We supply dispensing equipment to builders of small assembly cells. They need a benchtop dispensing robot that lays dots, lines and arcs of adhesive on parts too large for hand work. The cell builder stands it on a bench inside his own guard, bolts his own fixture plate to its table and connects his own safety interlock, compressed air and level monitoring.

The robot comes with a head for 150 ml cartridges, 32 mm in diameter, each with a screw-on mixer. Needles have Luer locks to ISO 80369-7. Whatever touches adhesive is thrown away, never cleaned. Drips from above must not reach the guides or drives.

An emergency stop or an open guard must cut power to the motors even if one switching element has failed, and the tool must not drop. The guard leaves little access at the sides, so the electronics must come out without moving the robot. Cables that flex must be renewable on their own.

| Target | Value |
|---|---|
| Working strokes | 600 × 500 × 150 mm |
| Top speed, horizontal / vertical | 800 / 320 mm/s, reached in 0.4 s with rated load |
| Payload, table / tool mounting | 10 / 5 kg |
| Repeatability | 0.05 mm |
| Part height under the raised needle, on a 10 mm plate | at least 130 mm |
| Space swept, without fixture and hoses (width × depth × height) | 950 × 800 × 950 mm |
| Mass with head | at most 60 kg |
| Adhesive pressure | 6 bar |
| Supply | 100–240 V, at most 320 W |
| Cell signals | 8 inputs, 8 outputs, 24 V, isolated |
| Volume | 300 a year |
| Factory cost | at most €4,500 |

The designer's answer:

**1. Turn strokes and speeds into forces**

800 mm/s in 0.4 s is 2 m/s². I allow 5 kg for the cross carriage with its vertical module, 3 kg for slide and head, and 5 kg payload: 13 kg.

- X: 13 × 2 = 26 N, plus about 20 N of friction, to be tested: 46 N.
- Y: about 11 kg, so 22 + 20 = 42 N.
- Z: 8 kg weighs 78 N. Accelerating at 0.8 m/s² adds 6 N: 84 N before friction.
- A runaway X carriage carries ½ × 13 × 0.8² = 4.2 J.

**2. Move the table, not the bridge**

The table runs front to back under a fixed bridge, and the head runs across it.

- A moving gantry would add about 17 kg of bridge to the 13 kg. It needs 30 × 2 + 20 = 80 N, more than the 70 N I expect from one motor at top speed.
- A cantilever arm spares one column, but a load at its tip bends it 16 times as far as the same load bends the same beam at mid-span between two supports.

The price is that the customer's fixture sweeps a longer path than the base.

**3. Give the bridge a closed beam and slim columns**

The beam is a 6063 box, 120 mm high, across 756 mm. With I about 7 × 10⁶ mm⁴, 128 N at mid-span gives 128 × 756³ / (48 × 69,000 × 7 × 10⁶) = 0.002 mm.

The columns are 27 × 105 mm and weaker sideways: I is about 142,000 mm⁴ over 390 mm of free length. With both ends held, 13 N each moves them about 0.007 mm, and the motor's peak of 95 N each about 0.05 mm. Fine dots therefore need a gentle stop.

The raised needle is 336 mm above the bench. A 10 mm plate on the table's ears is at 183 mm, which leaves 153 mm. A full stroke brings the needle within 3 mm of the plate.

**4. Use belts for the long strokes**

X and Y share one drive: a 1.5 N·m three-phase stepper and a 16-tooth pulley of 3 mm pitch. One turn is 48 mm, so 800 mm/s is 1,000 rpm. Near standstill the motor gives 1.5 × 2π / 0.048 = 196 N, or about 190 N after losses. At top speed I estimate 70 N, against 46 N needed.

Ball screws of 20 mm lead would turn at 2,400 rpm, where a 24 V stepper has little torque left, and two long screws cost more than two belts. Cost also decides for open-loop motors. They cannot detect a lost step before the next homing.

Each strand is set to 50 N. Even a short strand that gives up all 46 N stays taut. Harder acceleration could slacken it, so the controller must limit acceleration.

**5. Fit guides and stops into the width**

Each long axis has two 15 mm profile rails, 56 mm apart, with four preloaded blocks. A 100 N table load standing 250 mm to one side puts 50 + 100 × 250 / 56 = 496 N on one rail and lifts the other with 396 N. Blocks that hold in both directions suit this.

A pair of buffers, 12 mm across and 18 mm long, guards each end. They enter notches 12 mm deep in the carriage, which saves 24 mm of length. On X they act 5 mm beyond the stroke and can crush 6 mm: 4.2 J / 0.006 m = 700 N on average for the pair. A motor still driving adds up to 190 N; the buffers' force curve must show that they take both.

**6. Keep the tool up when power goes**

Z has a ball screw of 20 mm lead, driven one to one by a belt at 960 rpm. A 5 mm lead would need 3,840 rpm. The 1 N·m motor gives about 280 N near standstill and an estimated 110 N at top speed, against 84 N plus friction.

This screw runs back under load. Holding 78 N takes 78 × 0.02 / 2π = 0.25 N·m, and a power-off brake gives 1 N·m. A spring also lifts with 8 N at the top and 37 N at the bottom.

One rail with two blocks 68 mm apart guides the slide. A 50 N payload on the needle's axis, 134 mm ahead of the rail seat, loads each block with about 100 N.

**7. Cast the base in one piece**

The base is shell, rail bed and bridge support together. A356 in sand suits 300 a year, because a pattern costs far less than a die. A welded steel base needs more pieces and still has to be milled, and with the same 6 mm walls it would weigh nearly three times as much. Casting asks for draft, rounded corners and stock on milled seats.

**8. Keep adhesive off the machine**

- A 150 mm wide cover spans the Y rails. The table's arms leave through side slots below its top.
- The X rails lie behind a front cover, under the beam's upper lip.
- The Z lid stands 5 mm over its cover at both sides and in front. Set between the cover's sides, it would leave gaps of 0.5 mm.
- The chain's shelf is bent out of the Z housing's back from above, so that it roofs the 25 × 33 mm window it leaves. Bent out from below, it would lead drips in.
- The X hood's top runs 3 mm past both ends. Plain bent corners would leave gaps of 3 mm.
- Soft sealing putty packs the leads' sleeve in the beam's top, where the hole is 14 mm wide, and the 12 mm grommet through which they enter the Z housing's back. It comes out again when the leads are renewed.
- A bought pinch valve squeezes a disposable tube between mixer and needle, so no valve seat gets wet.
- At 6 bar the cap is lifted by 0.6 × π/4 × 33² = 513 N. Retainer, cap and cartridge lip close this force among themselves, so the holder does not carry it.

**9. Make the controls a drawer**

Supply, boards and front panel share a tray on two runners. With two rear screws out it slides forward, and service loops let the leads follow. This also uncovers the Y belt's tension screw.

Two force-guided relays in series feed the motor rail, each with its own contact in the emergency stop and guard circuits. They also cut the Z brake's coil. An isolated board gives the 8 inputs and 8 outputs.

The Z leads pass through a cable chain and part at a coupler inside the beam, so the flexing lengths can be replaced alone. Air tubes and the level lead hang freely to the guard's controls.

**How the pieces are made**

- Base: sand cast, milled, powder coated.
- Columns, beam and beam cover: extruded 6063, then machined. Every unit uses about 1.2 m of column section, which repays a die.
- Carriages, Z frame and slide, clamps and head plates: milled 6061. No tooling is needed at this volume.
- Covers, tray and panels: laser-cut steel, 1.5 mm thick; most are bent, at 1.5 mm radius. Sealant closes the slits and notches beside the bends of the X hood and of the Z housing's back; it isn't in the model yet.
- Idler pins: turned 42CrMo4.
- Bought: motors, rails, ball screw, belts, pulleys, bearings, chain, supply, controls, valve and disposables.

**Order of assembly**

1. Fit runners, feet and rear cover to the base, then the Y rails, drive and carriage.
2. Build the X drive on the beam at the bench.
3. Dowel and bolt spacers, columns and beam to the base.
4. Build the Z module. Tighten the ball nut's flange last, so that the nut centres on its screw. Fix the module through access holes in the slide.
5. Fit the back of the Z housing, then the chain and leads, with putty in their sleeve and grommet, and last the Z cover, from the front.
6. Slide in the finished control drawer, then add covers and head.
7. Test earth, homing, brake and stop circuit.

**Check against the brief**

- Strokes: met, 600 × 500 × 150 mm.
- Speeds and 0.4 s: to be tested; the forces at top speed are estimates.
- Payloads: 10 and 5 kg are used in the load cases; to be tested.
- Repeatability: to be tested. Open-loop motors, belt stretch and column sway are the risks. A full step is 48 × 1.2 / 360 = 0.16 mm on X and Y: the drivers must microstep, and the lag under friction be worked out.
- Part height: met, 153 mm.
- Space: met. Width is about 836 mm swept, because the sensor plug reaches 411 mm left and the chain about 425 mm right. Depth is about 727 mm with the stop button, height 848 mm with the air elbow.
- Mass: met. My budget is 48.2 kg; the pieces add up to about 53.5 kg, 11 % over it.
- Adhesive at 6 bar: seals and flow to be tested.
- Cartridge, Luer lock and disposable wetted parts: met, with a 33 mm bore for the 32 mm cartridge.
- Drips: to be tested before release. Covers stand over all guides and drives. The Z lid is 94 + 2 × 5 = 104 mm wide over a 94 mm cover, the chain's shelf reaches 32 mm out over its window, and the X hood's top is 120 + 2 × 3 = 126 mm long over a 120 mm hood. Sealant closes the slits at the bends, and putty the lead hole and the Z housing's grommet. The slots are not sealed against dust or spray.
- Supply: 100–240 V met. About 10 A × 24 V = 240 W, or 280 W from the mains at 85 % efficiency, without external loads; to be tested. The limit leaves 320 × 0.85 / 24 − 10 = 1.3 A for those, yet the supply can draw 13.4 × 24 / 0.85 = 378 W; the total must be capped before release.
- Signals: 8 and 8 are provided; their isolation is to be tested. Outputs stay live in a stop, for status lamps.
- Stop and tool drop: two relays and the brake provide for them; to be tested. A broken Z belt would part the brake from the screw and drop the tool; this stays open until the screw has its own brake.
- Service: the drawer comes out without moving the robot, but the buyer has yet to confirm the access. The drawer's two screws are at the rear, so the guard must allow a hand there, and it must open at the front for a drawer 600 mm long.
- Flexing cables: met for the chain's three leads, and for the hanging tubes and lead.
- Fixture and interlock: met, with four M4 threads and two 4 mm dowel holes in the table, and a guard socket.
- Dots, lines and arcs: not shown; the motion software must be written and tested.
- Volume: met by processes that suit 300 a year.
- Cost: not costed; the parts must be priced against €4,500. Belts, shared drive parts, open-loop motors and the sand casting serve it.

design.py (build123d, millimetres) builds the pieces and their assembly, and ends with product, the parts list, where each made piece names the folder of its shop programs. Its other words: bodies: what moves as one, the first standing still; joins: how the copies of a body hold; joints: a tree, each at 0 in the pose drawn; loops: pins that close a linkage; couples: gears, screws, belts and cables; springs: their two ends; cables: drawn only; order: each copy with the way it comes from, and how far; show: about six seconds of the product at work; carries: the load of its use; yearly: how many are made in a year; spec: the ratings, loads, sizes and flows of such a product; drives: what moves each axis; tools: tool points with their payload; unit: two parts of one bought reducer or screw; tolerances: datums, sizes and fits that matter, by piece. Part 1 of 4:

FILE: design.py
"""Benchtop dispensing robot with three axes, 600 x 500 x 150."""

from functools import cache
from math import cos, radians, sin, tan

from build123d import *


CUT, ADD = Mode.SUBTRACT, Mode.ADD
UP, DOWN, RIGHT, LEFT, BACK, FRONT = (0, 0, 1), (0, 0, -1), (1, 0, 0), (-1, 0, 0), (0, 1, 0), (0, -1, 0)
SIDES = (-1, 1)

# Screws and sheet
PITCH = {3: 0.5, 4: 0.7, 5: 0.8, 6: 1.0, 8: 1.25}
TAP_DRILL = {3: 2.5, 4: 3.3, 5: 4.2, 6: 5.0, 8: 6.8}
CLEARANCE = {3: 3.4, 4: 4.5, 5: 5.5, 6: 6.6, 8: 9.0}
COUNTERBORE = {3: 6.5, 4: 8.0, 5: 10.0, 6: 11.0, 8: 15.0}
CAP_HEAD = {3: 5.5, 4: 7.0, 5: 8.5, 6: 10.0, 8: 13.0}
HEX_KEY = {3: 2.5, 4: 3.0, 5: 4.0, 6: 5.0, 8: 6.0}
POINT_ANGLE, LEAD_IN, CORNER_R = 140, 0.5, 7
TIGHT, SLIP, RING_FIT = -0.01, 0.02, -0.01  # on holes that hold a dowel, slide over one, and grip a bearing
SHEET, BEND_R = 1.5, 1.5
CAST_GAP, SHEET_GAP = 1.5, 0.5  # room beside a face as cast, and beside a bent and coated sheet
CLINCH_HOLE, STANDOFF_HOLE, WASHER_T, LOCK_WASHER_T = 5.4, 4.2, 0.8, 0.5

# Travel, and where the carriages stand
X_TRAVEL, Y_TRAVEL, Z_TRAVEL = 600, 500, 150
HEAD_X = 10
TABLE_U = Y_TRAVEL / 2

# Chassis
WIDTH, HEIGHT, DEPTH = 810, 815, 717
BASE_W, BASE_TOP, SKIRT_Z, BASE_FRONT, BASE_REAR = 519, 140, 35, 31, 616
WALL, SHOULDER_R, SIDE_DRAFT, DRAFT, CAST_R, STOCK = 6, 24, 2, 1.5, 3, 2.5
TROUGH_W, TROUGH_Y, TROUGH_FLOOR, TAIL_W = 112, (48, 710), 110, 148
RIBS = [(229, 102), (409, 102), (523, 85), (606, 92)]  # y and lower edge
RIB_T, PAD_X, PAD_T = 6, 262, 16
FEET = [(s * 233, y) for y in (100, 599) for s in SIDES]  # the rear pair stands behind the bridge's weight
TRAY_POSTS = [(s * 238, y) for y, _ in RIBS[:2] for s in SIDES]
FOOT_BOSS_D, POST_D = 16, 11
TOOLING_HOLES = [(0, y) for y in (140, 300, 460, 580)]  # hold the casting while it is milled

# Tray, front panel and rear cover
FLOOR_Z, TRAY_W, TRAY_FRONT, REAR_Y = 16, 498, 16, 612
TRAY_Z, TRAY_LIP = FLOOR_Z - SHEET, 30
DRAWER_W, RUNNER_X, RUNNER_Z = 445, 205, TRAY_Z - SHEET  # the tray slides on two runners, between the feet
PANEL_W, PANEL_TOP, CREASE_Z, STEP_Z, STEP_Y, PANEL_TILT = 465, BASE_TOP - WALL - CAST_GAP, 84, 49, 12, 30
PANEL_BACK, CHEEK_BACK, LEDGE_W = 41, 60, 6
PURGE_X, SELECTOR_X, TEACH_X, START_X, STOP_X, CONTROL_RISE = 37, 76.5, 115, 154.5, 203, 32
PENDANT_X, USB_X, SOCKET_Z, USB_SCREWS = -209, -164, 33, 30
ROUND_HOLE, ROCKER_HOLE, USB_HOLE = 16.2, (19.2, 12.9), (15, 7.5)
SELECTOR, TEACH, START = (21, 22), (15, 17), (18, 24)
BEZEL = 1.2
DSUB = {9: (17, 25), 25: (39, 47)}  # shell width and screw spacing of IEC 60807 D-sub sockets
DSUB_ROOM = (3.5, 11.4)  # their cut-out for rear mounting, which lets the plug's shell in: so much wider than the shell, and so high
PANEL_SCREWS = [(x, 28) for x in (-180, 0, 180)]
CHEEK_SCREW_X, CHEEK_STOP_Z = 239, 90
CHEEK_SCREWS = [(CHEEK_SCREW_X, y) for y in (24, 50)]
REAR_TOP, REAR_SCREW_Z, REAR_SCREW_X = TROUGH_FLOOR - CAST_GAP, 100, (-215, -110, 110, 215)
LIP_SCREWS = [(x, 24) for x in (-200, 200)]
INLET, FAN, IO_PORT, SERIAL_PORT = (180, 60), (110, 61), (-125, 74), (-190, 74)  # x and z on the rear cover
ROUND_SOCKETS, GROMMET = [(-110, 46), (-150, 46)], (0, 72)
INLET_HOLE, INLET_SCREWS, FAN_W, FAN_T, FAN_SCREWS, GROMMET_HOLE = (28.5, 33), 38, 60, 15, 50, 20
Y_HOOD_W, Y_HOOD_Z, Y_HOOD_REAR, HOOD_FLANGE = 112, 24, 711, 16
Y_HOOD_SCREWS = [(s * (Y_HOOD_W + HOOD_FLANGE + 2) / 2, z) for s in SIDES for z in (42, 82)]
VENTS = [(x, 85) for x in range(-150, 151, 12)]

# Electronics on the tray
SUPPLY, SUPPLY_AT, SUPPLY_SCREWS = (115, 215, 30), (150, 430), (50, 150)
TRAY_EARTHS, PANEL_EARTH = [(75, 470), (130, 150), (169, 270)], (130, 31)  # a stud for each earth lead
REAR_EARTHS, CHASSIS_EARTH = [(212, 70), (48, 80), (32, 80)], (200, RIBS[1][0], 98)
BOARD_T, STANDOFF_L, BOARD_INSET = 1.6, 8, 5
VH_PITCH, VH_OFFSET, VH_HOLE = 3.96, 0.55, 1.7  # pins of JST VH power headers
BOARD_Z = TRAY_Z + STANDOFF_L
BOARDS = {"Motion": ((260, 120), [(-55, 210)]), "Driver": ((100, 90), [(x, 350) for x in (-168, -64, 40)]), "IO": ((120, 90), [(-100, 500)])}
MOTION_SCREW_X = (-13, 86)
HEADERS = {"VH2": (8, 8.5, 16), "VH3": (12, 8.5, 16), "PH2": (5.9, 4.5, 8), "XH2": (7.4, 5.8, 10), "XH3": (9.9, 5.8, 10), "XH4": (12.4, 5.8, 10), "IDC10": (20, 9, 14), "IDC20": (33, 9, 14)}
# Brake, dispenser and fan each have a plug of their own kind, so that the brake cannot be put on an output that frees it.
PLUGS = {
    "Motion": {"supply": ("VH2", 72, 52), "power 3": ("VH2", 46, 52), "power 2": ("VH2", 26, 52), "power 1": ("VH2", 6, 52), "drive 1": ("IDC10", -105, 52), "drive 2": ("IDC10", -79, 52), "drive 3": ("IDC10", -53, 52),
               "link": ("XH4", -27, 52), "home 1": ("XH4", -119, 30), "home 2": ("XH4", -119, 16), "home 3": ("XH4", -119, 2), "serial": ("XH4", -119, -14), "pendant": ("XH4", -111, -52), "usb": ("XH4", -91, -52),
               "panel": ("IDC20", -49, -52), "stop": ("XH4", 106, -52), "guard": ("XH4", 119, 36), "brake": ("XH2", 121, -14), "dispenser": ("PH2", 121, -26), "fan": ("XH3", 121, -38)},
    "Driver": {"drive": ("IDC10", 14, -37), "power": ("VH2", -42.5, -2), "motor": ("VH3", 0, 38)},
    "IO": {"link": ("XH4", 30, -38), "field": ("IDC20", 0, 37)}}

# Bridge
COLUMN_T, COLUMN_D, COLUMN_Y, COLUMN_Z, CAP_T, CAP_SINK = 27, 105, 520, (22, 624), 3, 9
SPAN = WIDTH / 2 - COLUMN_T
COLUMN_WALLS, COLUMN_WEBS, WEB_T = (8, 4, 5), (26, 79), 8  # inner, outer and end walls
SPACER_D, SPACER_Z, POCKET_X, POCKET_Z, POCKET_DEEP, SIGHT_DEEP = 95, (24, 115), (294, 354), (30, 104), 16, 24
JOINT_Y, JOINT_Z = COLUMN_Y + SPACER_D / 2, 73
BRIDGE_BOLTS = [(JOINT_Y + s * 20, JOINT_Z + t * 25) for s in SIDES for t in SIDES]
BRIDGE_DOWELS, COLUMN_DOWELS = [(JOINT_Y + s * 20, JOINT_Z) for s in SIDES], [(JOINT_Y, JOINT_Z + s * 25) for s in SIDES]
CABLE_BORE, BEAM_CABLE_AT, BEAM_CABLE_D = 22, (590, 602), 16
BEAM_H, BEAM_Z, BEAM_FRONT, BEAM_LIP, X_SEAT_Y = 120, 565, 522, 7.5, 561
BEAM_TOP, BEAM_REAR = BEAM_Z + BEAM_H / 2, COLUMN_Y + COLUMN_D
BOX_WALL, BOX_BACK = 5, 4
BEAM_SCREWS = [(y, BEAM_Z + s * 50) for y in (584, 612) for s in SIDES]
BEAM_DOWELS = [(X_SEAT_Y + 5, BEAM_Z + s * 52) for s in SIDES]
WINDOW_X, WINDOW_H, HOOD_H, HOOD_DEEP = 262, 62, 74, 28
COUPLER, COUPLER_U, COUPLER_SCREWS = (18, 24, 26), -278, 32  # where the chain's leads plug in, behind the X bed
COUPLER_WAYS, CONTACT, CONTACT_SUNK = {"home": 8, "brake": 14.5, "motor": 21}, (16, 4, 5.5), 6
HOOD_SCREW_X, HOOD_SCREW_V = (SPAN + WINDOW_X) / 2, 47
COVER_H, COVER_T, COVER_RIB, COVER_SCREW_V = 84, 3, 3, 30
END_BLOCK_T, END_BLOCK_SCREW_V, SPARE_HOLES = 12, 37.5, (318, 362)

# Y cover
Y_COVER_W, Y_COVER_FRONT, Y_COVER_TOP, Y_SKIRT_Z, Y_COVER_SCREW_X = 150, 40, 168, 155, 50
END_PLATE_T, END_PLATE_SCREW_X = 12, 65
Y_SEAT_Z, Y_MIDDLE = 119, 366
EAR_T, EARS_W, EAR_L, EAR_TOP, EAR_HOLES = 8, 176, 78, 173, 50

# Each axis has its own frame: X along the travel, Y across, Z up from the rail seat.
X_AXIS = Plane((0, X_SEAT_Y, BEAM_Z), RIGHT, FRONT)
Y_AXIS = Plane((0, Y_MIDDLE, Y_SEAT_Z), FRONT, UP)
Z_FRAME_T, Z_REAR_Y, Z_FOOT_Z = 10, 519, 505
Z_AXIS = Plane((HEAD_X, Z_REAR_Y - Z_FRAME_T, Z_FOOT_Z), UP, FRONT)

# Profile rail of size 15 with short blocks
RAIL_W, RAIL_H, RAIL_PITCH, RAIL_SEAT_H, RAIL_V = 15, 12.5, 60, 7.2, 28
BLOCK_L, BLOCK_W, BLOCK_H, BLOCK_SCREWS, BLOCK_U = 40, 34, 24, 26, 35
RAIL_HOLE_ZONE = 0.2  # position of the tapped holes under the long X rails
LIP_W, LIP_H = 3, 2  # reference edges, against which a rail or its blocks are set

# Belt drives of X and Y, set to 50 N a strand
BELT_AXES = {"X": dict(frame=X_AXIS, carriage=HEAD_X, motor=-345, idler=345, rail=730, rail_at=0, holes=12, home=-351),
             "Y": dict(frame=Y_AXIS, carriage=TABLE_U, motor=-308, idler=286, rail=640, rail_at=-13, holes=11, home=-301)}
BED_T, CHANNEL_W, CHANNEL_DEEP = 10, 41, 2
MOTOR_W, MOTOR_SCREWS, MOTOR_PILOT, MOTOR_FLANGE, SHAFT_D, SHAFT_L = 56.4, 47.14, 38.1, 5, 8, 26  # NEMA 23 face
MOTOR_L, Z_MOTOR_L, FLAT_R, BRAKE_D, BRAKE_L = 76, 56, 3.5, 52, 38
TEETH, BELT_PITCH, BELT_W, BELT_T, TOOTH_H = 16, 3, 15, 1.2, 1.2  # HTD 3M
PULLEY_D, FLANGE_D, PULLEY_GAP, HUB_L, PULLEY_L = 14.5, 18, 4, 9, 27
PULLEY_W = PULLEY_GAP - BED_T
BELT_LOW = PULLEY_W + HUB_L + 1.5
BEARING_608, BEARING_688, BEARING_7000 = (8, 12.5, 22, 7), (8, 10.6, 16, 5), (10, 15.1, 26, 8)  # bore, inner ring, outside, width
TENSIONER, TENSIONER_W, TENSIONER_T, LOCK_U, LOCK_V, ANCHOR_U, ANCHOR_H = (-34, 16), 30, 8, -25, 10, 24, 17
SLACKEN, TAKE_UP, IDLER_SLOT = 5, 3, FLANGE_D + 2  # slackened, an endless belt lifts over a flange
IDLER_LIP, IDLER_SLEEVE_L, IDLER_BORE = 1.5, 8, 18
IDLER_STACK, TENSION_W = IDLER_LIP + 2 * BEARING_608[3] + IDLER_SLEEVE_L, IDLER_LIP + BEARING_608[3] + IDLER_SLEEVE_L / 2  # both from the back of the bed
CIRCLIP_T, CIRCLIP_GROOVE, IDLER_END_PLAY = 1, (23, 1.1), 0.2  # a DIN 472 circlip 22 x 1 shuts the bearings in
CIRCLIP_W, IDLER_BOSS = IDLER_STACK + IDLER_END_PLAY + CIRCLIP_T, IDLER_STACK + 3.5  # the groove's outer flank and the bore's mouth
CARRIAGE_L, CARRIAGE_W, CARRIAGE_T = 110, 97, 10
CARRIAGE_TOP = BLOCK_H + CARRIAGE_T
X_EAR_L, X_EAR_V, X_EAR_SCREW_U = 56, 47.5, 16
CLAMP_L, CLAMP_LOW, CLAMP_BACK, CLAMP_CAP_T, CLAMP_SEAT = 29, -0.8, 4.5, 3, 1
CLAMP_FACE, CLAMP_RIBS, CLAMP_RIB = TOOTH_H - PULLEY_D / 2, 9, (1, 12)  # ten of the belt's teeth lie between and beside the ribs
CLAMP_CHANNEL = BELT_T - 0.2  # squeezes the belt's back
CLAMP_SCREWS = [(s * 4.5, -0.5) for s in SIDES]
CLAMP_ROWS = 2.6, 21.2  # the belt runs between the cap's screws
CLAMP_CAP_SCREWS = [(s * 11.5, w) for s in SIDES for w in CLAMP_ROWS]
FLAG_L, FLAG_T, FLAG_LOW, FLAG_SCREWS = 15, 1, 5.5, (4, 11)
SENSOR_V, SENSOR_SCREWS, SENSOR_HOLE_U, SENSOR_HOLE_D, SENSOR_PLUG_U = (CARRIAGE_W + FLAG_T) / 2, 20, 38, 10, 21.5
BUFFER_D, BUFFER_W = 10, BLOCK_H + CARRIAGE_T / 2
BUFFER_L, LONG_BUFFER_L, STOP_POST_L = 6, 30, 24
TWIN_BUFFER_D, TWIN_BUFFER_L, TWIN_BUFFER_V = 12, 18, (-7, 7)  # a pair at each end stops a loaded carriage from top speed
NOTCH_W, NOTCH_DEEP = 40, 12  # in both ends of a carriage, where the pair meets it
BUFFER_NOTCH = [(CARRIAGE_L / 2 - NOTCH_DEEP, NOTCH_W / 2, CORNER_R), (CARRIAGE_L / 2, NOTCH_W / 2, 1)]

# Z module, in the frame of its axis
Z_COVER_W, Z_COVER_FRONT, Z_COVER_LOW, Z_BEVEL = 94, 84, -2, 10
Z_FRAME_L, Z_INSIDE_W, Z_HEAD_U, Z_BACK_W = 272, Z_COVER_W - 2 * SHEET, 165, -76
Z_FRAME_W = Z_INSIDE_W - 0.2  # leaves room for the cover's powder coat
Z_RAIL, Z_BLOCKS = (1, 271), (177, 245)  # the blocks stay on the rail with a buffer crushed by 4
SLIDE_W, SLIDE_U, TOOL_FOOT_T, TOOL_FOOT_W = 70, (-35, 235), 12, (14, 91)
SLIDE_RIB_T, SLIDE_FRONT, TONGUE_W, TONGUE_U = 10, 58, 40, 255  # the slide is a channel; its tongue carries the upper block
SCREW_D, LEAD, SCREW_W, Z_CENTRES, Z_MOTOR_PLATE_T = 15, 20, 56, 102, 8
NUT_D, NUT_L, NUT_FLANGE, NUT_CIRCLE = 28, 50, (48, 40, 10), 38
NUT_BORE = NUT_D + 0.5  # the nut centres itself on the screw, and its flange screws are tightened last
HOUSING_U, HOUSING_W, Z_FRONT_W = (190, 220), SLIDE_W - 2 * SLIDE_RIB_T - 0.5, 76
BEARING_BLOCK_U, BEARING_BLOCK_W, BEARING_CAP_T, BEARING_CAP_SCREWS, FOOT_PLATE_T = (243, 265), 86, 4, 28, 8
Z_SPRING_V, Z_POSTS, Z_POST_L, SPRING_D, SPRING_WIRE, SPRING_FREE = 27, (10, 232), 21, 17, 1.6, 185
Z_HOME_U, Z_ENTRY, Z_ENTRY_D = 224, (249, 35), 16
Z_CABLE_HOLE = Z_HOME_U - SENSOR_HOLE_U, -37
Z_COVER_SCREWS, Z_BRACKET_SCREW_V, Z_JACK_V, Z_TAKE_UP = (25, 235), 24, 38, 1.5
CAP_NIP, FOOT_FLOAT = 0.6, 0.5  # even the narrowest thrust bearings stand proud for their cap to clamp; the foot bearing slides in its seat
LID_POSTS, LID_POST_L = [(s * 30, 28) for s in SIDES], 43
Z_RAIL_HOLES = [(sum(Z_RAIL) / 2 + k * RAIL_PITCH, 0) for k in range(-2, 3)]
Z_EAR_SCREWS = [(BEAM_Z - Z_FOOT_Z + s * X_EAR_V, t * X_EAR_SCREW_U) for s in SIDES for t in SIDES]
Z_EAR_DOWELS = [(BEAM_Z - Z_FOOT_Z + s * X_EAR_V, -s * 24) for s in SIDES]
HOUSING_SCREWS = [(u, s * 20) for u in (HOUSING_U[0] + 6, HOUSING_U[1] - 6) for s in SIDES]
NUT_SCREWS = [(s * NUT_CIRCLE / 2 * cos(radians(45)), SCREW_W + t * NUT_CIRCLE / 2 * sin(radians(45))) for s in SIDES for t in SIDES]
BEARING_BLOCK_SCREWS = [(sum(BEARING_BLOCK_U) / 2, s * 28) for s in SIDES]
BEARING_BLOCK_DOWELS = [(sum(BEARING_BLOCK_U) / 2, s * 38) for s in SIDES]
HEEL_U, HEEL_W = 22, 30  # a heel on each leg of the foot plate bears the lower stop's moment
FOOT_PLATE_SCREWS = [(u, s * 40.75) for u in (FOOT_PLATE_T / 2 + 0.5, HEEL_U - 4) for s in SIDES]
SLIDE_RIB_V = (SLIDE_W - SLIDE_RIB_T) / 2
FOOT_SCREWS = [(s * v, w) for v, w in ((12, BUFFER_W), (SLIDE_RIB_V, 50)) for s in SIDES]
FOOT_DOWELS = [(s * SLIDE_RIB_V, BUFFER_W + 1) for s in SIDES]
LOWER_STOP, UPPER_STOP = (-18, 44), (SLIDE_RIB_V, 44)

# Cable chain
LINK, LINK_H, LINK_W, LINK_PIN, LINKS, BEND_LINKS, RESTING_LINKS = 20, 19, 28, 6, 45, 8, 18
CHAIN_Y, CHAIN_START, CHAIN_END, CHAIN_HOLE, CHAIN_MOUNT = 604, (-325, BEAM_TOP + 9.6), (HEAD_X + 15, 754), (-352, 598), 16
MOUNT_SCREWS, MOUNT_SCREW_Y, SHELF_Z = (0, 12), 6.5, CHAIN_END[1] - 9.6

# Dispensing head, about the needle's axis
TOOL_Y, NEEDLE_Z = 375, 336
TOOL = Plane((HEAD_X, TOOL_Y, 0))
PLATE_T = 8
TOOL_PLATE_Y = Z_AXIS.origin.Y - TOOL_FOOT_W[1] - PLATE_T - TOOL_Y
HOLDER_Y = TOOL_PLATE_Y - PLATE_T
TOOL_PLATE_W, TOOL_PLATE_Z, TOOL_SCREW_Z, TOOL_HOLE_PITCH = 74, (387, 483), Z_FOOT_Z + SLIDE_U[0] - TOOL_FOOT_T / 2, 12
HOLDER_W, HOLDER_Z, HOLDER_SHOULDER, HOLDER_NECK = 54, (450, 692), 660, 24
HOLDER_SCREWS = [(s * 22, z) for s in SIDES for z in (455, 474)]
VALVE_SCREWS, VALVE_DOWELS, VALVE_Z = [(s * 32, 397) for s in SIDES], [(12, 444), (19, 393)], 419.5
HOLDER_DOWELS, DOWEL_DEEP = [(13, 455), (-13, 474)], 6.5
DOWEL_L, DIAMOND_D, DIAMOND_LAND = 12, 3.98, 1  # the valve's lower pin is a diamond pin, which takes up 0.08 either way between the two holes
TOOL_PIN_DEEP, PIN_FLANGE_D, PIN_FLANGE_T, PIN_RECESS = PLATE_T - 0.5, 6, 1.5, 2
COLLAR_D, COLLAR_Z, COLLAR_CONE, COLLAR_SCREW_Z = 59, (662, 710), (699, 44), (670, 684)
RETAINER_D, RETAINER_BORE, RETAINER_Z, RETAINER_RING, RETAINER_PITCH = 37, 33, (692, 820), (798, 806), 1
RELIEF_D, RELIEF_W = 35.6, 2
CAP_D, CAP_TOP, CARTRIDGE_D, CARTRIDGE_Z, CARTRIDGE_LIP = 41, 833, 32, 562, 2
LIP_Z, SEAL_D, SEAL_DEEP = RETAINER_Z[1] + CARTRIDGE_LIP, 33, 1.2
SEAL_MOUTH, SEAL_LIP = 32.2, 0.4  # the seal snaps behind this lip and stays in the cap
CAP_LOW = RETAINER_RING[1] + 0.5  # the cap seats on the cartridge's lip, clear of the ring
MIXER_Z, LUER_Z = (467, 549), 441
LUER_ROOTS, LOCK_D, LOCK_L, LOCK_PITCH = (457, 395), 7.8, 5.4, 2.5  # ISO 80369-7 Luer locks of mixer and pinch tube
LUER_TIP, LUER_L, LUER_TAPER, FLUID_BORE, NEEDLE = 4, 7.5, 0.06, 2.5, (1.8, 2.4)  # ISO 80369-7 Luer cone, and a 13 gauge needle
BRACKET_T, BRACKET_Z, BRACKET_FRONT, BRACKET_SCREW_Z, LEVEL_Z = 10, (543, 643), -12, (560, 626), 595.5
TIE_Y, TIE_Z, ROOF_Z = -7, 551, 857
GUARD_Y, GUARD_Z = 80, 890  # where the tubes and the sensor's lead reach the guard's controls


# Features that many pieces share


def blend(before, corner, after, radius):
    """Start, middle and end of the arc that rounds a corner."""
    a, b = (before - corner).normalized(), (after - corner).normalized()
    half = radians(a.get_angle(b)) / 2
    return corner + a * radius / tan(half), corner + (a + b).normalized() * radius * (1 / sin(half) - 1), corner + b * radius / tan(half)


def outline(corners):
    """A face through corners (x, y) or (x, y, radius)."""
    points = [Vector(c[0], c[1]) for c in corners]
    turns = [blend(points[k - 1], points[k], points[(k + 1) % len(points)], c[2]) if len(c) > 2 and c[2] else (points[k],) for k, c in enumerate(corners)]
    edges = []
    for turn, following in zip(turns, turns[1:] + turns[:1]):
        if len(turn) == 3:
            edges.append(Edge.make_three_point_arc(*turn))
        if (following[0] - turn[-1]).length > 1e-6:
            edges.append(Edge.make_line(turn[-1], following[0]))
    return Face(Wire(edges))


def rectangle(a, b, radius=0):
    return [(a[0], b[0], radius), (a[1], b[0], radius), (a[1], b[1], radius), (a[0], b[1], radius)]


def about(width, middle=0):
    return middle - width / 2, middle + width / 2


def square(pitch, x=0, y=0):
    return [(x + s * pitch / 2, y + t * pitch / 2) for s in SIDES for t in SIDES]


def mirrored(half):
    """A half outline, completed across its second axis."""
    return half + [(-c[0], *c[1:]) for c in reversed(half)]


def quartered(quarter):
    """A quarter outline, completed across both axes."""
    return mirrored([(c[0], -c[1], *c[2:]) for c in reversed(quarter)] + quarter)


def prism(axis, corners, span, mode=ADD):
    """Extrudes an outline along X (corners in y, z), Y (x, z) or Z (x, y)."""
    low, high = sorted(span)
    plane, way = {"X": (Plane.YZ.offset(low), RIGHT), "Y": (Plane.XZ.offset(-low), BACK), "Z": (Plane.XY.offset(low), UP)}[axis]
    extrude(plane * outline(corners), high - low, way, mode=mode)


def slab(x, y, z, mode=ADD):
    prism("Z", rectangle(x, y), z, mode)


def seat(point, way):
    return Location(Plane(point, z_dir=way))


def turned(profile, way=UP, points=((0, 0, 0),), mode=ADD):
    """Revolves a closed profile of (diameter, height) about an axis through each point."""
    body = Solid.revolve(Plane.XZ * outline([(c[0] / 2, *c[1:]) for c in profile]), 360, Axis.Z)
    with Locations(*[seat(p, way) for p in points]):
        add(body, mode=mode)


def rod(d, span, way=UP, points=((0, 0, 0),), mode=ADD):
    turned([(0, span[0]), (d, span[0]), (d, span[1]), (0, span[1])], way, points, mode)


def sink(steps, way, points):
    """Holes of (diameter, depth) steps, entered from a face that looks along way."""
    turned([(0, 0), *[(d, -z) for d, z in steps], *([(0, -steps[-1][1])] if steps[-1][0] else [])], way, points, CUT)


def tip(d, depth):
    return [(d, depth), (0, depth + d / 2 / tan(radians(POINT_ANGLE / 2)))]


def drilled(d, depth, way, points):
    sink([(d, 0), (d, depth)], way, points)


def tapped(size, depth, way, points):
    """A blind thread, with its pilot drilled three pitches deeper."""
    sink([(size, 0), (size, depth), (TAP_DRILL[size], depth), *tip(TAP_DRILL[size], depth + 3 * PITCH[size])], way, points)


def counterbored(size, recess, depth, way, points):
    sink([(COUNTERBORE[size], 0), (COUNTERBORE[size], recess), (CLEARANCE[size], recess), (CLEARANCE[size], depth)], way, points)


def reamed(d, depth, way, points, blind=True):
    """An H7 hole with a lead-in."""
    sink([(d + 2 * LEAD_IN, 0), (d, LEAD_IN), (d, depth), *([(round(d) - 0.2, depth), *tip(round(d) - 0.2, depth + 1)] if blind else [])], way, points)


def jig_reamed(d, depth, way, points):
    """The same, reamed right down to the drill's point."""
    sink([(d + 2 * LEAD_IN, 0), (d, LEAD_IN), *tip(d, depth)], way, points)


def at_x(x, points):
    return [(x, y, z) for y, z in points]


def at_y(y, points):
    return [(x, y, z) for x, z in points]


def at_z(z, points):
    return [(x, y, z) for x, y in points]


def folded(path):
    """The section of a bent sheet whose one face follows path; the metal lies to its left."""
    points = [Vector(*p) for p in path]
    ways = [(b - a).normalized() for a, b in zip(points, points[1:])]
    near, far = [], []
    for p, a, b in zip(points, ways[:1] + ways, ways + ways[-1:]):
        turn = a.cross(b).Z
        q = p + Vector(-a.Y - b.Y, a.X + b.X) * SHEET / (1 + a.dot(b))
        radii = (0, 0) if abs(turn) < 1e-9 else (BEND_R + SHEET, BEND_R) if turn > 0 else (BEND_R, BEND_R + SHEET)
        near.append((p.X, p.Y, radii[0]))
        far.append((q.X, q.Y, radii[1]))
    return near + far[::-1]


def cut_out(plane, corners):
    """A window in a sheet whose outer face lies in the plane."""
    extrude(plane * outline(corners), SHEET, -plane.z_dir, mode=CUT)


def rail_holes(axis):
    a = BELT_AXES[axis]
    return [(a["rail_at"] + (k - (a["holes"] - 1) / 2) * RAIL_PITCH, s * RAIL_V) for s in SIDES for k in range(a["holes"])]


def block_holes(centres):
    return [(u, v + s * BLOCK_SCREWS / 2) for u, v in centres for s in SIDES]


def sensor_holes(u, v):
    return [(u + s * SENSOR_SCREWS / 2, v) for s in SIDES]


def belt_bed(axis, frame):
    # The holes that a belt axis needs in its bed
    a, way = BELT_AXES[axis], frame.z_dir

    def on_bed(points):
        return [frame.from_local_coords((u, v, 0)) for u, v in points]

    tension = [(a["idler"] + u, s * LOCK_V) for u in (LOCK_U, ANCHOR_U) for s in SIDES]
    drilled(4, BED_T, way, on_bed(rail_holes(axis) + square(MOTOR_SCREWS, a["motor"]) + tension))
    drilled(3, BED_T, way, on_bed(sensor_holes(a["home"], SENSOR_V)))
    drilled(SENSOR_HOLE_D, BED_T, way, on_bed([(a["home"] + SENSOR_HOLE_U, SENSOR_V - 3)]))
    reamed(MOTOR_PILOT + 0.1, BED_T, -way, [frame.from_local_coords((a["motor"], 0, -BED_T))], blind=False)
    extrude(frame * outline(rectangle((a["idler"] - SLACKEN - IDLER_SLOT / 2, a["idler"] + TAKE_UP + IDLER_SLOT / 2), about(IDLER_SLOT), IDLER_SLOT / 2)), BED_T, -way, mode=CUT)


BLOCKS = [(s * BLOCK_U, t * RAIL_V) for t in SIDES for s in SIDES]
END_PLATE_Y = (Y_COVER_FRONT + END_PLATE_T / 2, DEPTH - END_PLATE_T / 2)
END_PLATE_SCREWS = [(s * END_PLATE_SCREW_X, y) for y in END_PLATE_Y for s in SIDES]
Y_COVER_SCREWS = [(s * Y_COVER_SCREW_X, y) for y in END_PLATE_Y for s in SIDES]
END_BLOCK_U = SPAN - END_BLOCK_T / 2
END_BLOCK_SCREWS = [(s * END_BLOCK_U, t * END_BLOCK_SCREW_V) for s in SIDES for t in SIDES]
COVER_SCREWS = [(s * END_BLOCK_U, t * COVER_SCREW_V) for s in SIDES for t in SIDES]
COVER_W = X_SEAT_Y - BEAM_FRONT - COVER_T
SLOPE = Plane((0, CONTROL_RISE * sin(radians(PANEL_TILT)), CREASE_Z + CONTROL_RISE * cos(radians(PANEL_TILT))), RIGHT, (0, -cos(radians(PANEL_TILT)), sin(radians(PANEL_TILT))))
LOWER_FACE = Plane((0, STEP_Y, SOCKET_Z), RIGHT, FRONT)
SLOPE_TOP_Y = (PANEL_TOP - CREASE_Z) * tan(radians(PANEL_TILT))
PANEL_PATH = [(PANEL_BACK, PANEL_TOP), (SLOPE_TOP_Y, PANEL_TOP), (0, CREASE_Z), (0, STEP_Z), (STEP_Y, STEP_Z), (STEP_Y, FLOOR_Z), (PANEL_BACK, FLOOR_Z)]


def rear(x, z):
    """The rear cover's outer face at one of its fittings."""
    return Plane((x, REAR_Y + SHEET, z), LEFT, BACK)


def board_screws(name):
    (w, d), _ = BOARDS[name]
    xs = (-w / 2 + BOARD_INSET, w / 2 - BOARD_INSET)
    middle = [(x, s * (d / 2 - BOARD_INSET)) for x in MOTION_SCREW_X for s in SIDES] if name == "Motion" else []
    return [(x, s * (d / 2 - BOARD_INSET)) for x in xs for s in SIDES] + middle


STANDOFFS = [(x + u, y + v) for name, (_, places) in BOARDS.items() for x, y in places for u, v in board_screws(name)]
SUPPLY_HOLES = [(s * SUPPLY_SCREWS[0] / 2, t * SUPPLY_SCREWS[1] / 2) for s in SIDES for t in SIDES]
TRAY_SUPPLY_HOLES = [(SUPPLY_AT[0] + x, SUPPLY_AT[1] + y) for x, y in SUPPLY_HOLES]
TRAY_CHEEK_HOLES = [(s * x, y) for s in SIDES for x, y in CHEEK_SCREWS]


# Base


def shell_section(inset, low):
    half = BASE_W / 2 - inset
    lean = tan(radians(SIDE_DRAFT))
    return mirrored([(half + lean * (SKIRT_Z - low), low), (half - lean * (BASE_TOP - inset - SKIRT_Z), BASE_TOP - inset, SHOULDER_R - inset)])


def drafted(x, y, z, radius):
    """A block of that plan at height z[0], growing by the draft toward z[1]."""
    grow = abs(z[1] - z[0]) * tan(radians(DRAFT))
    plans = [Plane.XY.offset(h) * outline(rectangle((x[0] - g, x[1] + g), (y[0] - g, y[1] + g), radius + g)) for h, g in zip(z, (0, grow))]
    return Solid.make_loft([p.outer_wire() for p in plans], ruled=True)


@cache
def chassis_casting():
    """The chassis as cast, with stock on the faces that are milled."""
    ceiling, lean, side_lean = BASE_TOP - WALL, tan(radians(DRAFT)), tan(radians(SIDE_DRAFT))
    inside = ceiling + WALL / 2
    with BuildPart() as ribs:
        for y, low in RIBS:
            root = RIB_T / 2 + lean * (ceiling - low)
            half = [(RIB_T / 2, low, 2), (root, ceiling, CAST_R), (root + 2 * CAST_R, ceiling), (root + 2 * CAST_R, inside)]
            prism("X", [(y + c[0], *c[1:]) for c in mirrored(half)], about(BASE_W))
        for places, d in ((FEET, FOOT_BOSS_D), (TRAY_POSTS, POST_D)):
            low = TRAY_Z - STOCK
            turned([(0, low), (d, low), (d + 2 * lean * (inside - low), inside), (0, inside)], UP, at_z(0, places))
            for x, y in places:
                add(drafted(sorted((x, x * 1.1)), about(RIB_T, y), (SKIRT_Z, inside), 1))
        high = inside - CHASSIS_EARTH[2]
        turned([(0, 0), (POST_D, 0), (POST_D + 2 * lean * high, high), (0, high)], UP, [CHASSIS_EARTH])
        for s in SIDES:
            add(drafted(sorted((s * (PAD_X - PAD_T), s * PAD_X)), about(62, JOINT_Y), (SKIRT_Z, inside), 5))
        for x in REAR_SCREW_X:
            add(drafted(about(12, x), (RIBS[-1][0], REAR_Y + 1.5), (RIBS[-1][1], inside), 2))
        prism("Y", shell_section(WALL / 2, 0), (0, BASE_REAR - 2.8), Mode.INTERSECT)
    with BuildPart() as casting:
        prism("Y", shell_section(0, SKIRT_Z), (BASE_FRONT, BASE_REAR))
        prism("Y", shell_section(WALL, 0), (0, DEPTH), CUT)
        ends = lean * (BASE_TOP - SKIRT_Z)
        prism("X", [(BASE_FRONT, SKIRT_Z), (BASE_REAR, SKIRT_Z), (BASE_REAR - ends, BASE_TOP), (BASE_FRONT + ends, BASE_TOP)], about(WIDTH), Mode.INTERSECT)
        add(ribs.part)
        # The trough of the Y axis runs out into a tail
        prism("Z", rectangle(about(TAIL_W), (RIBS[-1][0], DEPTH), CAST_R), (ceiling, BASE_TOP))
        trough = drafted(about(TROUGH_W + 2 * WALL), (TROUGH_Y[0] - WALL + 1, TROUGH_Y[1] + WALL - 1), (TROUGH_FLOOR, inside), 13)
        add(trough.fillet(5, trough.faces().sort_by(Axis.Z)[0].edges()))
        root = TROUGH_W / 2 + WALL + lean * (ceiling - TROUGH_FLOOR) + 0.1
        prism("Y", mirrored([(root - 1, ceiling - 2 * CAST_R), (root, ceiling, CAST_R), (root + 2 * CAST_R, ceiling), (root + 2 * CAST_R, inside)]), (TROUGH_Y[0] + 8, TROUGH_Y[1] - 8))
        room = drafted(about(TROUGH_W), TROUGH_Y, (Y_SEAT_Z + STOCK, BASE_TOP + 1), 8)
        add(room.fillet(CAST_R, room.faces().sort_by(Axis.Z)[0].edges()), mode=CUT)
        channel = drafted(about(CHANNEL_W - 4), (TROUGH_Y[0] + 3, TROUGH_Y[1] - 3), (Y_SEAT_Z - CHANNEL_DEEP, Y_SEAT_Z + STOCK), 5)
        add(channel.fillet(2, channel.faces().sort_by(Axis.Z)[0].edges()), mode=CUT)
        for x, y in drive_pads():
            add(drafted(x, y, (Y_SEAT_Z - BED_T - STOCK, TROUGH_FLOOR + 1), 4))
        for s in SIDES:
            add(drafted(sorted((s * (BASE_W / 2 - 3), s * (PAD_X + 1.5))), about(SPACER_D - 6, JOINT_Y - 2), (SPACER_Z[1] - 2, SKIRT_Z), 2))
    return casting.part


def drive_pads():
    """Where the Y motor and tensioner sit under the trough."""
    a = BELT_AXES["Y"]
    return [(about(MOTOR_W + 2), about(MOTOR_W + 2, Y_MIDDLE - a["motor"])), (about(TENSIONER_W + 4), (Y_MIDDLE - a["idler"] - ANCHOR_U - 5, Y_MIDDLE - a["idler"] - TENSIONER[0] + 5))]


RAIL_BED = ((-RAIL_V - RAIL_W / 2, TROUGH_W / 2 - CAST_R - 0.4), (TROUGH_Y[0] + 3.5, TROUGH_Y[1] - 3.5))


def make_chassis():
    with BuildPart() as chassis:
        add(chassis_casting())
        prism("Z", rectangle(*RAIL_BED, 6), (Y_SEAT_Z, Y_SEAT_Z + STOCK), CUT)
        for x, y in drive_pads():
            slab((x[0] - 1, x[1] + 1), (y[0] - 1, y[1] + 1), (Y_SEAT_Z - BED_T - STOCK, Y_SEAT_Z - BED_T), CUT)
        slab(about(WIDTH), (0, DEPTH), (0, TRAY_Z), CUT)
        for x in REAR_SCREW_X:
            slab(about(20, x), (REAR_Y, BASE_REAR), (RIBS[-1][1] - 1, REAR_TOP + 2), CUT)
        belt_bed("Y", Y_AXIS)
        drilled(CLEARANCE[6], BED_T, UP, at_z(Y_SEAT_Z, TOOLING_HOLES))
        tapped(4, 8, UP, at_z(BASE_TOP, END_PLATE_SCREWS))
        tapped(8, 18, DOWN, at_z(TRAY_Z, FEET))
        tapped(4, 10, DOWN, at_z(TRAY_Z, TRAY_POSTS))
        tapped(4, 8, DOWN, [CHASSIS_EARTH])
        drilled(4, 12, BACK, at_y(REAR_Y, [(x, REAR_SCREW_Z) for x in REAR_SCREW_X]))
        for s in SIDES:
            slab(sorted((s * PAD_X, s * WIDTH)), (0, DEPTH), (0, BASE_TOP), CUT)
            drilled(8, PAD_T + 3, (s, 0, 0), at_x(s * PAD_X, BRIDGE_BOLTS))
            jig_reamed(6 + TIGHT, 8.5, (s, 0, 0), at_x(s * PAD_X, BRIDGE_DOWELS))
        drilled(CABLE_BORE, PAD_T + 3, LEFT, [(-PAD_X, JOINT_Y, JOINT_Z)])
    return chassis.part


def make_tray():
    """A drawer with the supply, the boards and the front panel. With its two rear screws out it slides to the front, and frees the Y tensioner too."""
    half, reach = DRAWER_W / 2, BEND_R + SHEET
    with BuildPart() as tray:
        prism("Y", folded([(-half, TRAY_LIP), (-half, TRAY_Z), (half, TRAY_Z), (half, TRAY_LIP)]), (CHEEK_BACK + 2 * reach, REAR_Y - 2 * reach))
        prism("X", folded([(TRAY_FRONT, TRAY_Z), (REAR_Y, TRAY_Z), (REAR_Y, TRAY_LIP)]), about(DRAWER_W - 2 * reach - 3))
        prism("Z", rectangle(about(TRAY_W - 2 * reach - 3), (TRAY_FRONT, CHEEK_BACK), 1), (TRAY_Z, FLOOR_Z))
        drilled(CLEARANCE[4], SHEET, UP, at_z(FLOOR_Z, PANEL_SCREWS + TRAY_CHEEK_HOLES + TRAY_SUPPLY_HOLES))
        drilled(STANDOFF_HOLE, SHEET, UP, at_z(FLOOR_Z, STANDOFFS))
        drilled(4, SHEET, UP, at_z(FLOOR_Z, TRAY_EARTHS))
        drilled(CLINCH_HOLE, SHEET, BACK, at_y(REAR_Y, LIP_SCREWS))
        with BuildSketch(Plane.XY.offset(TRAY_Z)):
            with Locations(*VENTS):
                SlotOverall(50, 4, rotation=90)
        extrude(amount=SHEET, mode=CUT)
    return tray.part


@cache
def make_right_runner():
    """Closes the base under its skirt, and bears the tray's edge."""
    with BuildPart() as runner:
        prism("Y", folded([(RUNNER_X, RUNNER_Z), (TRAY_W / 2, RUNNER_Z), (TRAY_W / 2, SKIRT_Z - CAST_GAP)]), (CHEEK_BACK + 2, REAR_Y - SHEET_GAP))
        for size, places in ((8, FEET), (4, TRAY_POSTS)):
            drilled(CLEARANCE[size], SHEET, UP, [(x, y, TRAY_Z) for x, y in places if x > 0])
    return runner.part


def make_left_runner():
    with BuildPart() as runner:
        add(mirror(make_right_runner(), Plane.YZ, mode=Mode.PRIVATE))
    return runner.part


def dsub_outline(width, height, radius):
    return mirrored([(width / 2 - height * tan(radians(10)), -height / 2, radius), (width / 2, height / 2, radius)])


def dsub_cut_out(plane, pins):
    cut_out(plane, dsub_outline(DSUB[pins][0] + DSUB_ROOM[0], DSUB_ROOM[1], 3.4))
    drilled(3.2, SHEET, plane.z_dir, [plane.from_local_coords((s * DSUB[pins][1] / 2, 0, 0)) for s in SIDES])


def along(plane, x):
    return plane.shift_origin(plane.from_local_coords((x, 0, 0)))


def window(size):
    return rectangle(about(size[0]), about(size[1]))


def make_front_panel():
    with BuildPart() as panel:
        prism("X", folded(PANEL_PATH), about(PANEL_W))
        drilled(ROUND_HOLE, SHEET, SLOPE.z_dir, [along(SLOPE, x).origin for x in (PURGE_X, STOP_X)])
        for x, size in ((SELECTOR_X, SELECTOR), (TEACH_X, TEACH), (START_X, START)):
            cut_out(along(SLOPE, x), window([v - 2 * BEZEL + 0.4 for v in size]))
        cut_out(along(LOWER_FACE, STOP_X), window(ROCKER_HOLE))
        cut_out(along(LOWER_FACE, USB_X), window(USB_HOLE))
        drilled(CLEARANCE[3], SHEET, FRONT, [(USB_X + s * USB_SCREWS / 2, STEP_Y, SOCKET_Z) for s in SIDES])
        dsub_cut_out(along(LOWER_FACE, PENDANT_X), 9)
        drilled(CLINCH_HOLE, SHEET, DOWN, at_z(FLOOR_Z, PANEL_SCREWS))
        drilled(4, SHEET, DOWN, at_z(FLOOR_Z, [PANEL_EARTH]))
    return panel.part


@cache
def make_right_cheek():
    """Closes the front panel's end, which rests on its ledge."""
    edge, outer, section = PANEL_W / 2, TRAY_W / 2, folded(PANEL_PATH)
    face, behind = section[1:6], section[:6:-1]
    with BuildPart() as cheek:
        prism("X", [(CHEEK_BACK, PANEL_TOP), *face[:3], (*face[3][:2], 4.5), face[4], (CHEEK_BACK, FLOOR_Z)], (edge, outer))
        prism("X", [(y, z, r and max(r, 3)) for y, z, r in behind], (edge - LEDGE_W, edge))
        radius = SHOULDER_R - WALL
        prism("Y", [(0, 0), (outer + 0.01, 0), (outer + 0.01, PANEL_TOP + 0.01, radius), (0, PANEL_TOP + 0.01)], (0, CHEEK_BACK), Mode.INTERSECT)
        tapped(4, 8, DOWN, at_z(FLOOR_Z, CHEEK_SCREWS))
        tapped(4, 7, BACK, [(CHEEK_SCREW_X, CHEEK_BACK, CHEEK_STOP_Z)])  # for a buffer that passes a blow on the stop button to the chassis
    return cheek.part


def make_left_cheek():
    with BuildPart() as cheek:
        add(mirror(make_right_cheek(), Plane.YZ, mode=Mode.PRIVATE))
    return cheek.part


def make_rear_cover():
    # Closes the base at the back and carries its sockets
    face = REAR_Y + SHEET
    with BuildPart() as cover:
        prism("Y", rectangle(about(TRAY_W - 2), (TRAY_Z, REAR_TOP), 2), (REAR_Y, face))
        drilled(CLEARANCE[4], SHEET, BACK, at_y(face, [(x, REAR_SCREW_Z) for x in REAR_SCREW_X] + LIP_SCREWS + square(FAN_SCREWS, *FAN)))
        drilled(CLINCH_HOLE, SHEET, BACK, at_y(face, Y_HOOD_SCREWS))
        drilled(CLEARANCE[3], SHEET, BACK, at_y(face, [(INLET[0] + s * INLET_SCREWS / 2, INLET[1]) for s in SIDES]))
        drilled(ROUND_HOLE, SHEET, BACK, at_y(face, ROUND_SOCKETS))
        drilled(GROMMET_HOLE, SHEET, BACK, at_y(face, [GROMMET]))
        drilled(4, SHEET, BACK, at_y(face, REAR_EARTHS))
        cut_out(rear(*INLET), window(INLET_HOLE))
        dsub_cut_out(rear(*IO_PORT), 25)
        dsub_cut_out(rear(*SERIAL_PORT), 9)
        for rise, length in ((-21, 32), (-14, 46), (-7, 52), (0, 54), (7, 52), (14, 46), (21, 32)):
            cut_out(rear(*FAN), rectangle(about(length), about(4.5, rise), 2.25))
    return cover.part


def make_y_hood():
    # Shields the Y motor under the tail
    half, face, reach = Y_HOOD_W / 2, REAR_Y + SHEET, BEND_R + SHEET
    with BuildPart() as hood:
        path = [(half + HOOD_FLANGE, face + SHEET), (half, face + SHEET), (half, Y_HOOD_REAR)]
        prism("Z", folded(mirrored(path)), (Y_HOOD_Z + reach + 1.5, REAR_TOP))
        prism("X", folded([(face + 0.5, Y_HOOD_Z), (Y_HOOD_REAR, Y_HOOD_Z), (Y_HOOD_REAR, Y_HOOD_Z + 10)]), about(Y_HOOD_W - 2 * reach - 3))
        drilled(CLEARANCE[4], SHEET, BACK, at_y(face + SHEET, Y_HOOD_SCREWS))
    return hood.part


def make_y_cover():
    half = Y_COVER_W / 2
    with BuildPart() as cover:
        prism("Y", folded(mirrored([(half, Y_SKIRT_Z), (half, Y_COVER_TOP)])), (Y_COVER_FRONT, DEPTH))
        drilled(CLEARANCE[4], SHEET, UP, at_z(Y_COVER_TOP, Y_COVER_SCREWS))
    return cover.part


def make_y_end_plate():
    half, top, step = Y_COVER_W / 2, Y_COVER_TOP - SHEET - BASE_TOP, Y_SKIRT_Z - BASE_TOP - SHEET_GAP
    with BuildPart() as plate:
        prism("Y", mirrored([(half, 0), (half, step - 5), (half - SHEET - SHEET_GAP, step - 2, 7), (half - SHEET - SHEET_GAP, top, 2)]), about(END_PLATE_T))
        counterbored(4, top - 10, top, UP, [(s * END_PLATE_SCREW_X, 0, top) for s in SIDES])
        tapped(4, 8, UP, [(s * Y_COVER_SCREW_X, 0, top) for s in SIDES])
        tapped(4, 6, BACK, [(v, END_PLATE_T / 2, Y_SEAT_Z + BUFFER_W - BASE_TOP) for v in TWIN_BUFFER_V])
    return plate.part


def carriage_seats():
    # A reference edge for the blocks of one rail, a seat for the belt clamp, and the screw holes
    edge = -RAIL_V - BLOCK_W / 2
    slab(about(2 * BLOCK_U + BLOCK_L / 2), (-CARRIAGE_W / 2, edge), (BLOCK_H - LIP_H, BLOCK_H))
    prism("Z", rectangle(about(CLAMP_L + 8), (CLAMP_FACE - 0.05, CLAMP_BACK + 0.05), 4), (BLOCK_H, BLOCK_H + CLAMP_SEAT), CUT)
    counterbored(4, 4.5, CARRIAGE_T, UP, at_z(CARRIAGE_TOP, block_holes(BLOCKS) + CLAMP_SCREWS))
    tapped(3, 5, BACK, [(u - CARRIAGE_L / 2, CARRIAGE_W / 2, BUFFER_W) for u in FLAG_SCREWS])


def make_y_carriage():
    top, ear_v, edge, arm = EAR_TOP - Y_SEAT_Z, (EARS_W - EAR_T) / 2, CARRIAGE_W / 2, EAR_L / 2 - CORNER_R
    with BuildPart() as carriage:
        prism("Z", quartered([*BUFFER_NOTCH, (CARRIAGE_L / 2, edge, 1), (arm, edge, CORNER_R), (arm, edge + 12, CORNER_R), (EAR_L / 2, edge + 24, 3), (EAR_L / 2, EARS_W / 2)]), (BLOCK_H, CARRIAGE_TOP))
        for s in SIDES:
            slab(about(EAR_L), about(EAR_T, s * ear_v), (CARRIAGE_TOP, top))
        tapped(4, 10, UP, [(s * EAR_HOLES / 2, t * ear_v, top) for s in SIDES for t in SIDES])
        reamed(4, 8, UP, [(0, s * ear_v, top) for s in SIDES])  # for a fixture's dowels
        carriage_seats()
    return carriage.part


# Bridge


def make_spacer():
    length, middle = SPAN - PAD_X, (SPAN + PAD_X) / 2

    def end(s, points):
        return [(s * length / 2, y - JOINT_Y, z) for y, z in points]

    with BuildPart() as spacer:
        slab(about(length), about(SPACER_D), SPACER_Z)
        drilled(CLEARANCE[8], length, RIGHT, end(1, BRIDGE_BOLTS))
        drilled(CABLE_BORE, length, RIGHT, end(1, [(JOINT_Y, JOINT_Z)]))
        for s in SIDES:
            face = s * SPACER_D / 2
            prism("Y", rectangle([x - middle for x in POCKET_X], POCKET_Z, 4.5), (face, face - s * POCKET_DEEP), CUT)
            sight = rectangle(about(5.6, POCKET_X[0] - middle + 4), about(11, BRIDGE_BOLTS[1][1] - 3), 2.8)
            prism("Y", sight, (face - s * POCKET_DEEP, face - s * SIGHT_DEEP), CUT)
        reamed(6 + SLIP, 8.5, LEFT, end(-1, BRIDGE_DOWELS))
        reamed(6 + TIGHT, 8.5, RIGHT, end(1, COLUMN_DOWELS))
    return spacer.part

def column_section():
    """The extrusion's outline and its three voids, from the inner face and the front edge."""
    inner, outer, end = COLUMN_WALLS
    grooves = [c for y in (COLUMN_D - 14, 14) for c in ((0, y + 2), (1.5, y + 1.2), (1.5, y - 1.2), (0, y - 2))]
    limits = [end, *[y + s * WEB_T / 2 for y in COLUMN_WEBS for s in SIDES], COLUMN_D - end]
    voids = [rectangle((inner, COLUMN_T - outer), limits[k:k + 2], 2) for k in (0, 2, 4)]
    return [(0, 0, 0.5), (COLUMN_T, 0, 2), (COLUMN_T, COLUMN_D, 2), (0, COLUMN_D, 0.5), *grooves], voids


CAP_SCREWS = [((COLUMN_T + 1) / 2, y) for y in COLUMN_WEBS]


@cache
def plain_column():
    edge, voids = column_section()
    inner = COLUMN_WALLS[0]

    def on_face(x, points):
        return [(x, y - COLUMN_Y, z) for y, z in points]

    with BuildPart() as column:
        prism("Z", edge, COLUMN_Z)
        for void in voids:
            prism("Z", void, COLUMN_Z, CUT)
        counterbored(8, COLUMN_T - inner, COLUMN_T, RIGHT, on_face(COLUMN_T, BRIDGE_BOLTS))
        counterbored(6, COLUMN_T - inner, COLUMN_T, RIGHT, on_face(COLUMN_T, BEAM_SCREWS))
        drilled(CABLE_BORE, inner + 1, LEFT, on_face(0, [(JOINT_Y, JOINT_Z)]))
        drilled(BEAM_CABLE_D, COLUMN_T - COLUMN_WALLS[1] - 1, LEFT, on_face(0, [BEAM_CABLE_AT]))
        reamed(6 + SLIP, inner + 1, LEFT, on_face(0, COLUMN_DOWELS), blind=False)
        reamed(4 + SLIP, inner + 1, LEFT, on_face(0, BEAM_DOWELS), blind=False)
        tapped(4, 7, UP, at_z(COLUMN_Z[1], CAP_SCREWS))
    return column.part


def make_right_column():
    key_hole = X_AXIS.from_local_coords((0, 0, -BED_T - TENSION_W))
    with BuildPart() as column:
        add(plain_column())
        drilled(CLEARANCE[6], COLUMN_T, RIGHT, [(COLUMN_T, key_hole.Y - COLUMN_Y, key_hole.Z)])  # lets a key reach the X tension screw
    return column.part


def make_left_column():
    with BuildPart() as column:
        add(mirror(plain_column(), Plane.YZ, mode=Mode.PRIVATE))
    return column.part


def make_column_cap():
    with BuildPart() as cap:
        prism("Z", rectangle((0, COLUMN_T), about(COLUMN_D), 2), (0, CAP_T))
        sink([(CAP_SINK, 0), (CLEARANCE[4], (CAP_SINK - CLEARANCE[4]) / 2), (CLEARANCE[4], CAP_T)], UP, [(x, y - COLUMN_D / 2, CAP_T) for x, y in CAP_SCREWS])
    return cap.part


def beam_section():
    """The extrusion's outline and void, across the axis and up from the rail seat."""
    half, lip, back, inside = BEAM_H / 2, X_SEAT_Y - BEAM_FRONT, X_SEAT_Y - BEAM_REAR, BEAM_H / 2 - BEAM_LIP
    shoulder = -RAIL_V - RAIL_W / 2
    edge = [(half, back, 2), (half, lip, 1), (inside, lip, 1), (inside, 0), (CHANNEL_W / 2, 0), (CHANNEL_W / 2 - 1, -CHANNEL_DEEP), (1 - CHANNEL_W / 2, -CHANNEL_DEEP), (-CHANNEL_W / 2, 0),
            (shoulder, 0), (shoulder, 2), (shoulder - 3, 2), (shoulder - 5, 0), (-inside, 0), (-inside, lip, 1), (-half, lip, 1), (-half, back, 2)]
    wall, boss = half - BOX_WALL, BEAM_SCREWS[1][1] - BEAM_Z - 6.5
    front, rear_boss = X_SEAT_Y - BEAM_SCREWS[0][0], X_SEAT_Y - BEAM_SCREWS[2][0]
    void = mirrored([(boss, back + BOX_BACK, 2), (boss, rear_boss + 6.5, 5), (wall, rear_boss + 6.5, 2), (wall, front - 6.5, 2), (boss, front - 6.5, 5), (boss, front + 6.5, 5), (wall, front + 6.5, 2), (wall, -BED_T, 2)])
    return edge, [void]


CHAIN_SCREWS = [(CHAIN_START[0] - CHAIN_MOUNT - d, CHAIN_Y + MOUNT_SCREW_Y) for d in MOUNT_SCREWS]
HOOD_SCREWS = [(s * HOOD_SCREW_X, t * HOOD_SCREW_V) for s in SIDES for t in SIDES]
COUPLER_HOLES = [(COUPLER_U, s * COUPLER_SCREWS / 2) for s in SIDES]
BEAM_BACK = X_SEAT_Y - BEAM_REAR


def make_beam():
    edge, (void,) = beam_section()

    def local(points):
        return [X_AXIS.to_local_coords(Vector(p)) for p in points]

    with BuildPart() as beam:
        prism("X", edge, about(2 * SPAN))
        prism("X", void, about(2 * SPAN), CUT)
        belt_bed("X", Plane.XY)
        drilled(4, BED_T, UP, at_z(0, END_BLOCK_SCREWS))
        drilled(3, BED_T, UP, at_z(0, [(u, COVER_H / 2 + 2.5) for u in SPARE_HOLES] + COUPLER_HOLES))
        tapped(4, 8, DOWN, at_z(BEAM_BACK, HOOD_SCREWS))
        drilled(14, BOX_WALL + 3, BACK, local(at_z(BEAM_TOP, [CHAIN_HOLE])))
        tapped(3, 6, BACK, local(at_z(BEAM_TOP, CHAIN_SCREWS)))
        for s in SIDES:
            prism("Z", rectangle(sorted((s * WINDOW_X, s * (SPAN + 10))), about(WINDOW_H), 6), (BEAM_BACK, BEAM_BACK + BOX_BACK), CUT)
            slab(sorted((s * (SPAN - END_BLOCK_T - 1), s * SPAN)), (BEAM_LIP - BEAM_H / 2, -RAIL_V), (0, 2), CUT)
            tapped(6, 14, (s, 0, 0), local(at_x(s * SPAN, BEAM_SCREWS)))
            jig_reamed(4 + TIGHT, 7, (s, 0, 0), local(at_x(s * SPAN, BEAM_DOWELS)))
    return beam.part


def cover_section():
    half = COVER_H / 2
    ribs = [(k * COVER_RIB / 2, COVER_T - 0.2 * (k % 2)) for k in range(26, -27, -1)]
    return [(-half, 0), (half, 0), (half, COVER_T, 1), *ribs, (-half, COVER_T, 1)]


def make_beam_cover():
    with BuildPart() as cover:
        prism("X", cover_section(), about(2 * SPAN - 0.6))
        drilled(CLEARANCE[4], COVER_T, UP, at_z(COVER_T, COVER_SCREWS))
    return cover.part


def make_x_end_block():
    # Carries the beam cover and two buffers
    with BuildPart() as block:
        slab((-END_BLOCK_T / 2, END_BLOCK_T / 2 - 0.3), about(2 * END_BLOCK_SCREW_V + 11), (0, COVER_W))
        counterbored(4, COVER_W - 12, COVER_W, UP, [(0, s * END_BLOCK_SCREW_V, COVER_W) for s in SIDES])
        tapped(4, 8, UP, [(0, s * COVER_SCREW_V, COVER_W) for s in SIDES])
        tapped(4, 6, LEFT, [(-END_BLOCK_T / 2, v, BUFFER_W) for v in TWIN_BUFFER_V])
    return block.part


def make_x_carriage():
    # Its two ears reach round the beam cover
    top = X_SEAT_Y - Z_REAR_Y
    with BuildPart() as carriage:
        prism("Z", quartered([*BUFFER_NOTCH, (CARRIAGE_L / 2, CARRIAGE_W / 2, 1), (X_EAR_L / 2 + 8, CARRIAGE_W / 2, CORNER_R), (X_EAR_L / 2, X_EAR_V + EAR_T / 2)]), (BLOCK_H, CARRIAGE_TOP))
        for s in SIDES:
            slab(about(X_EAR_L), about(EAR_T, s * X_EAR_V), (CARRIAGE_TOP, top))
        tapped(4, 9, UP, [(s * X_EAR_SCREW_U, t * X_EAR_V, top) for s in SIDES for t in SIDES])
        reamed(4 + TIGHT, 6.5, UP, [(-v, u + Z_FOOT_Z - BEAM_Z, top) for u, v in Z_EAR_DOWELS])
        carriage_seats()
    return carriage.part
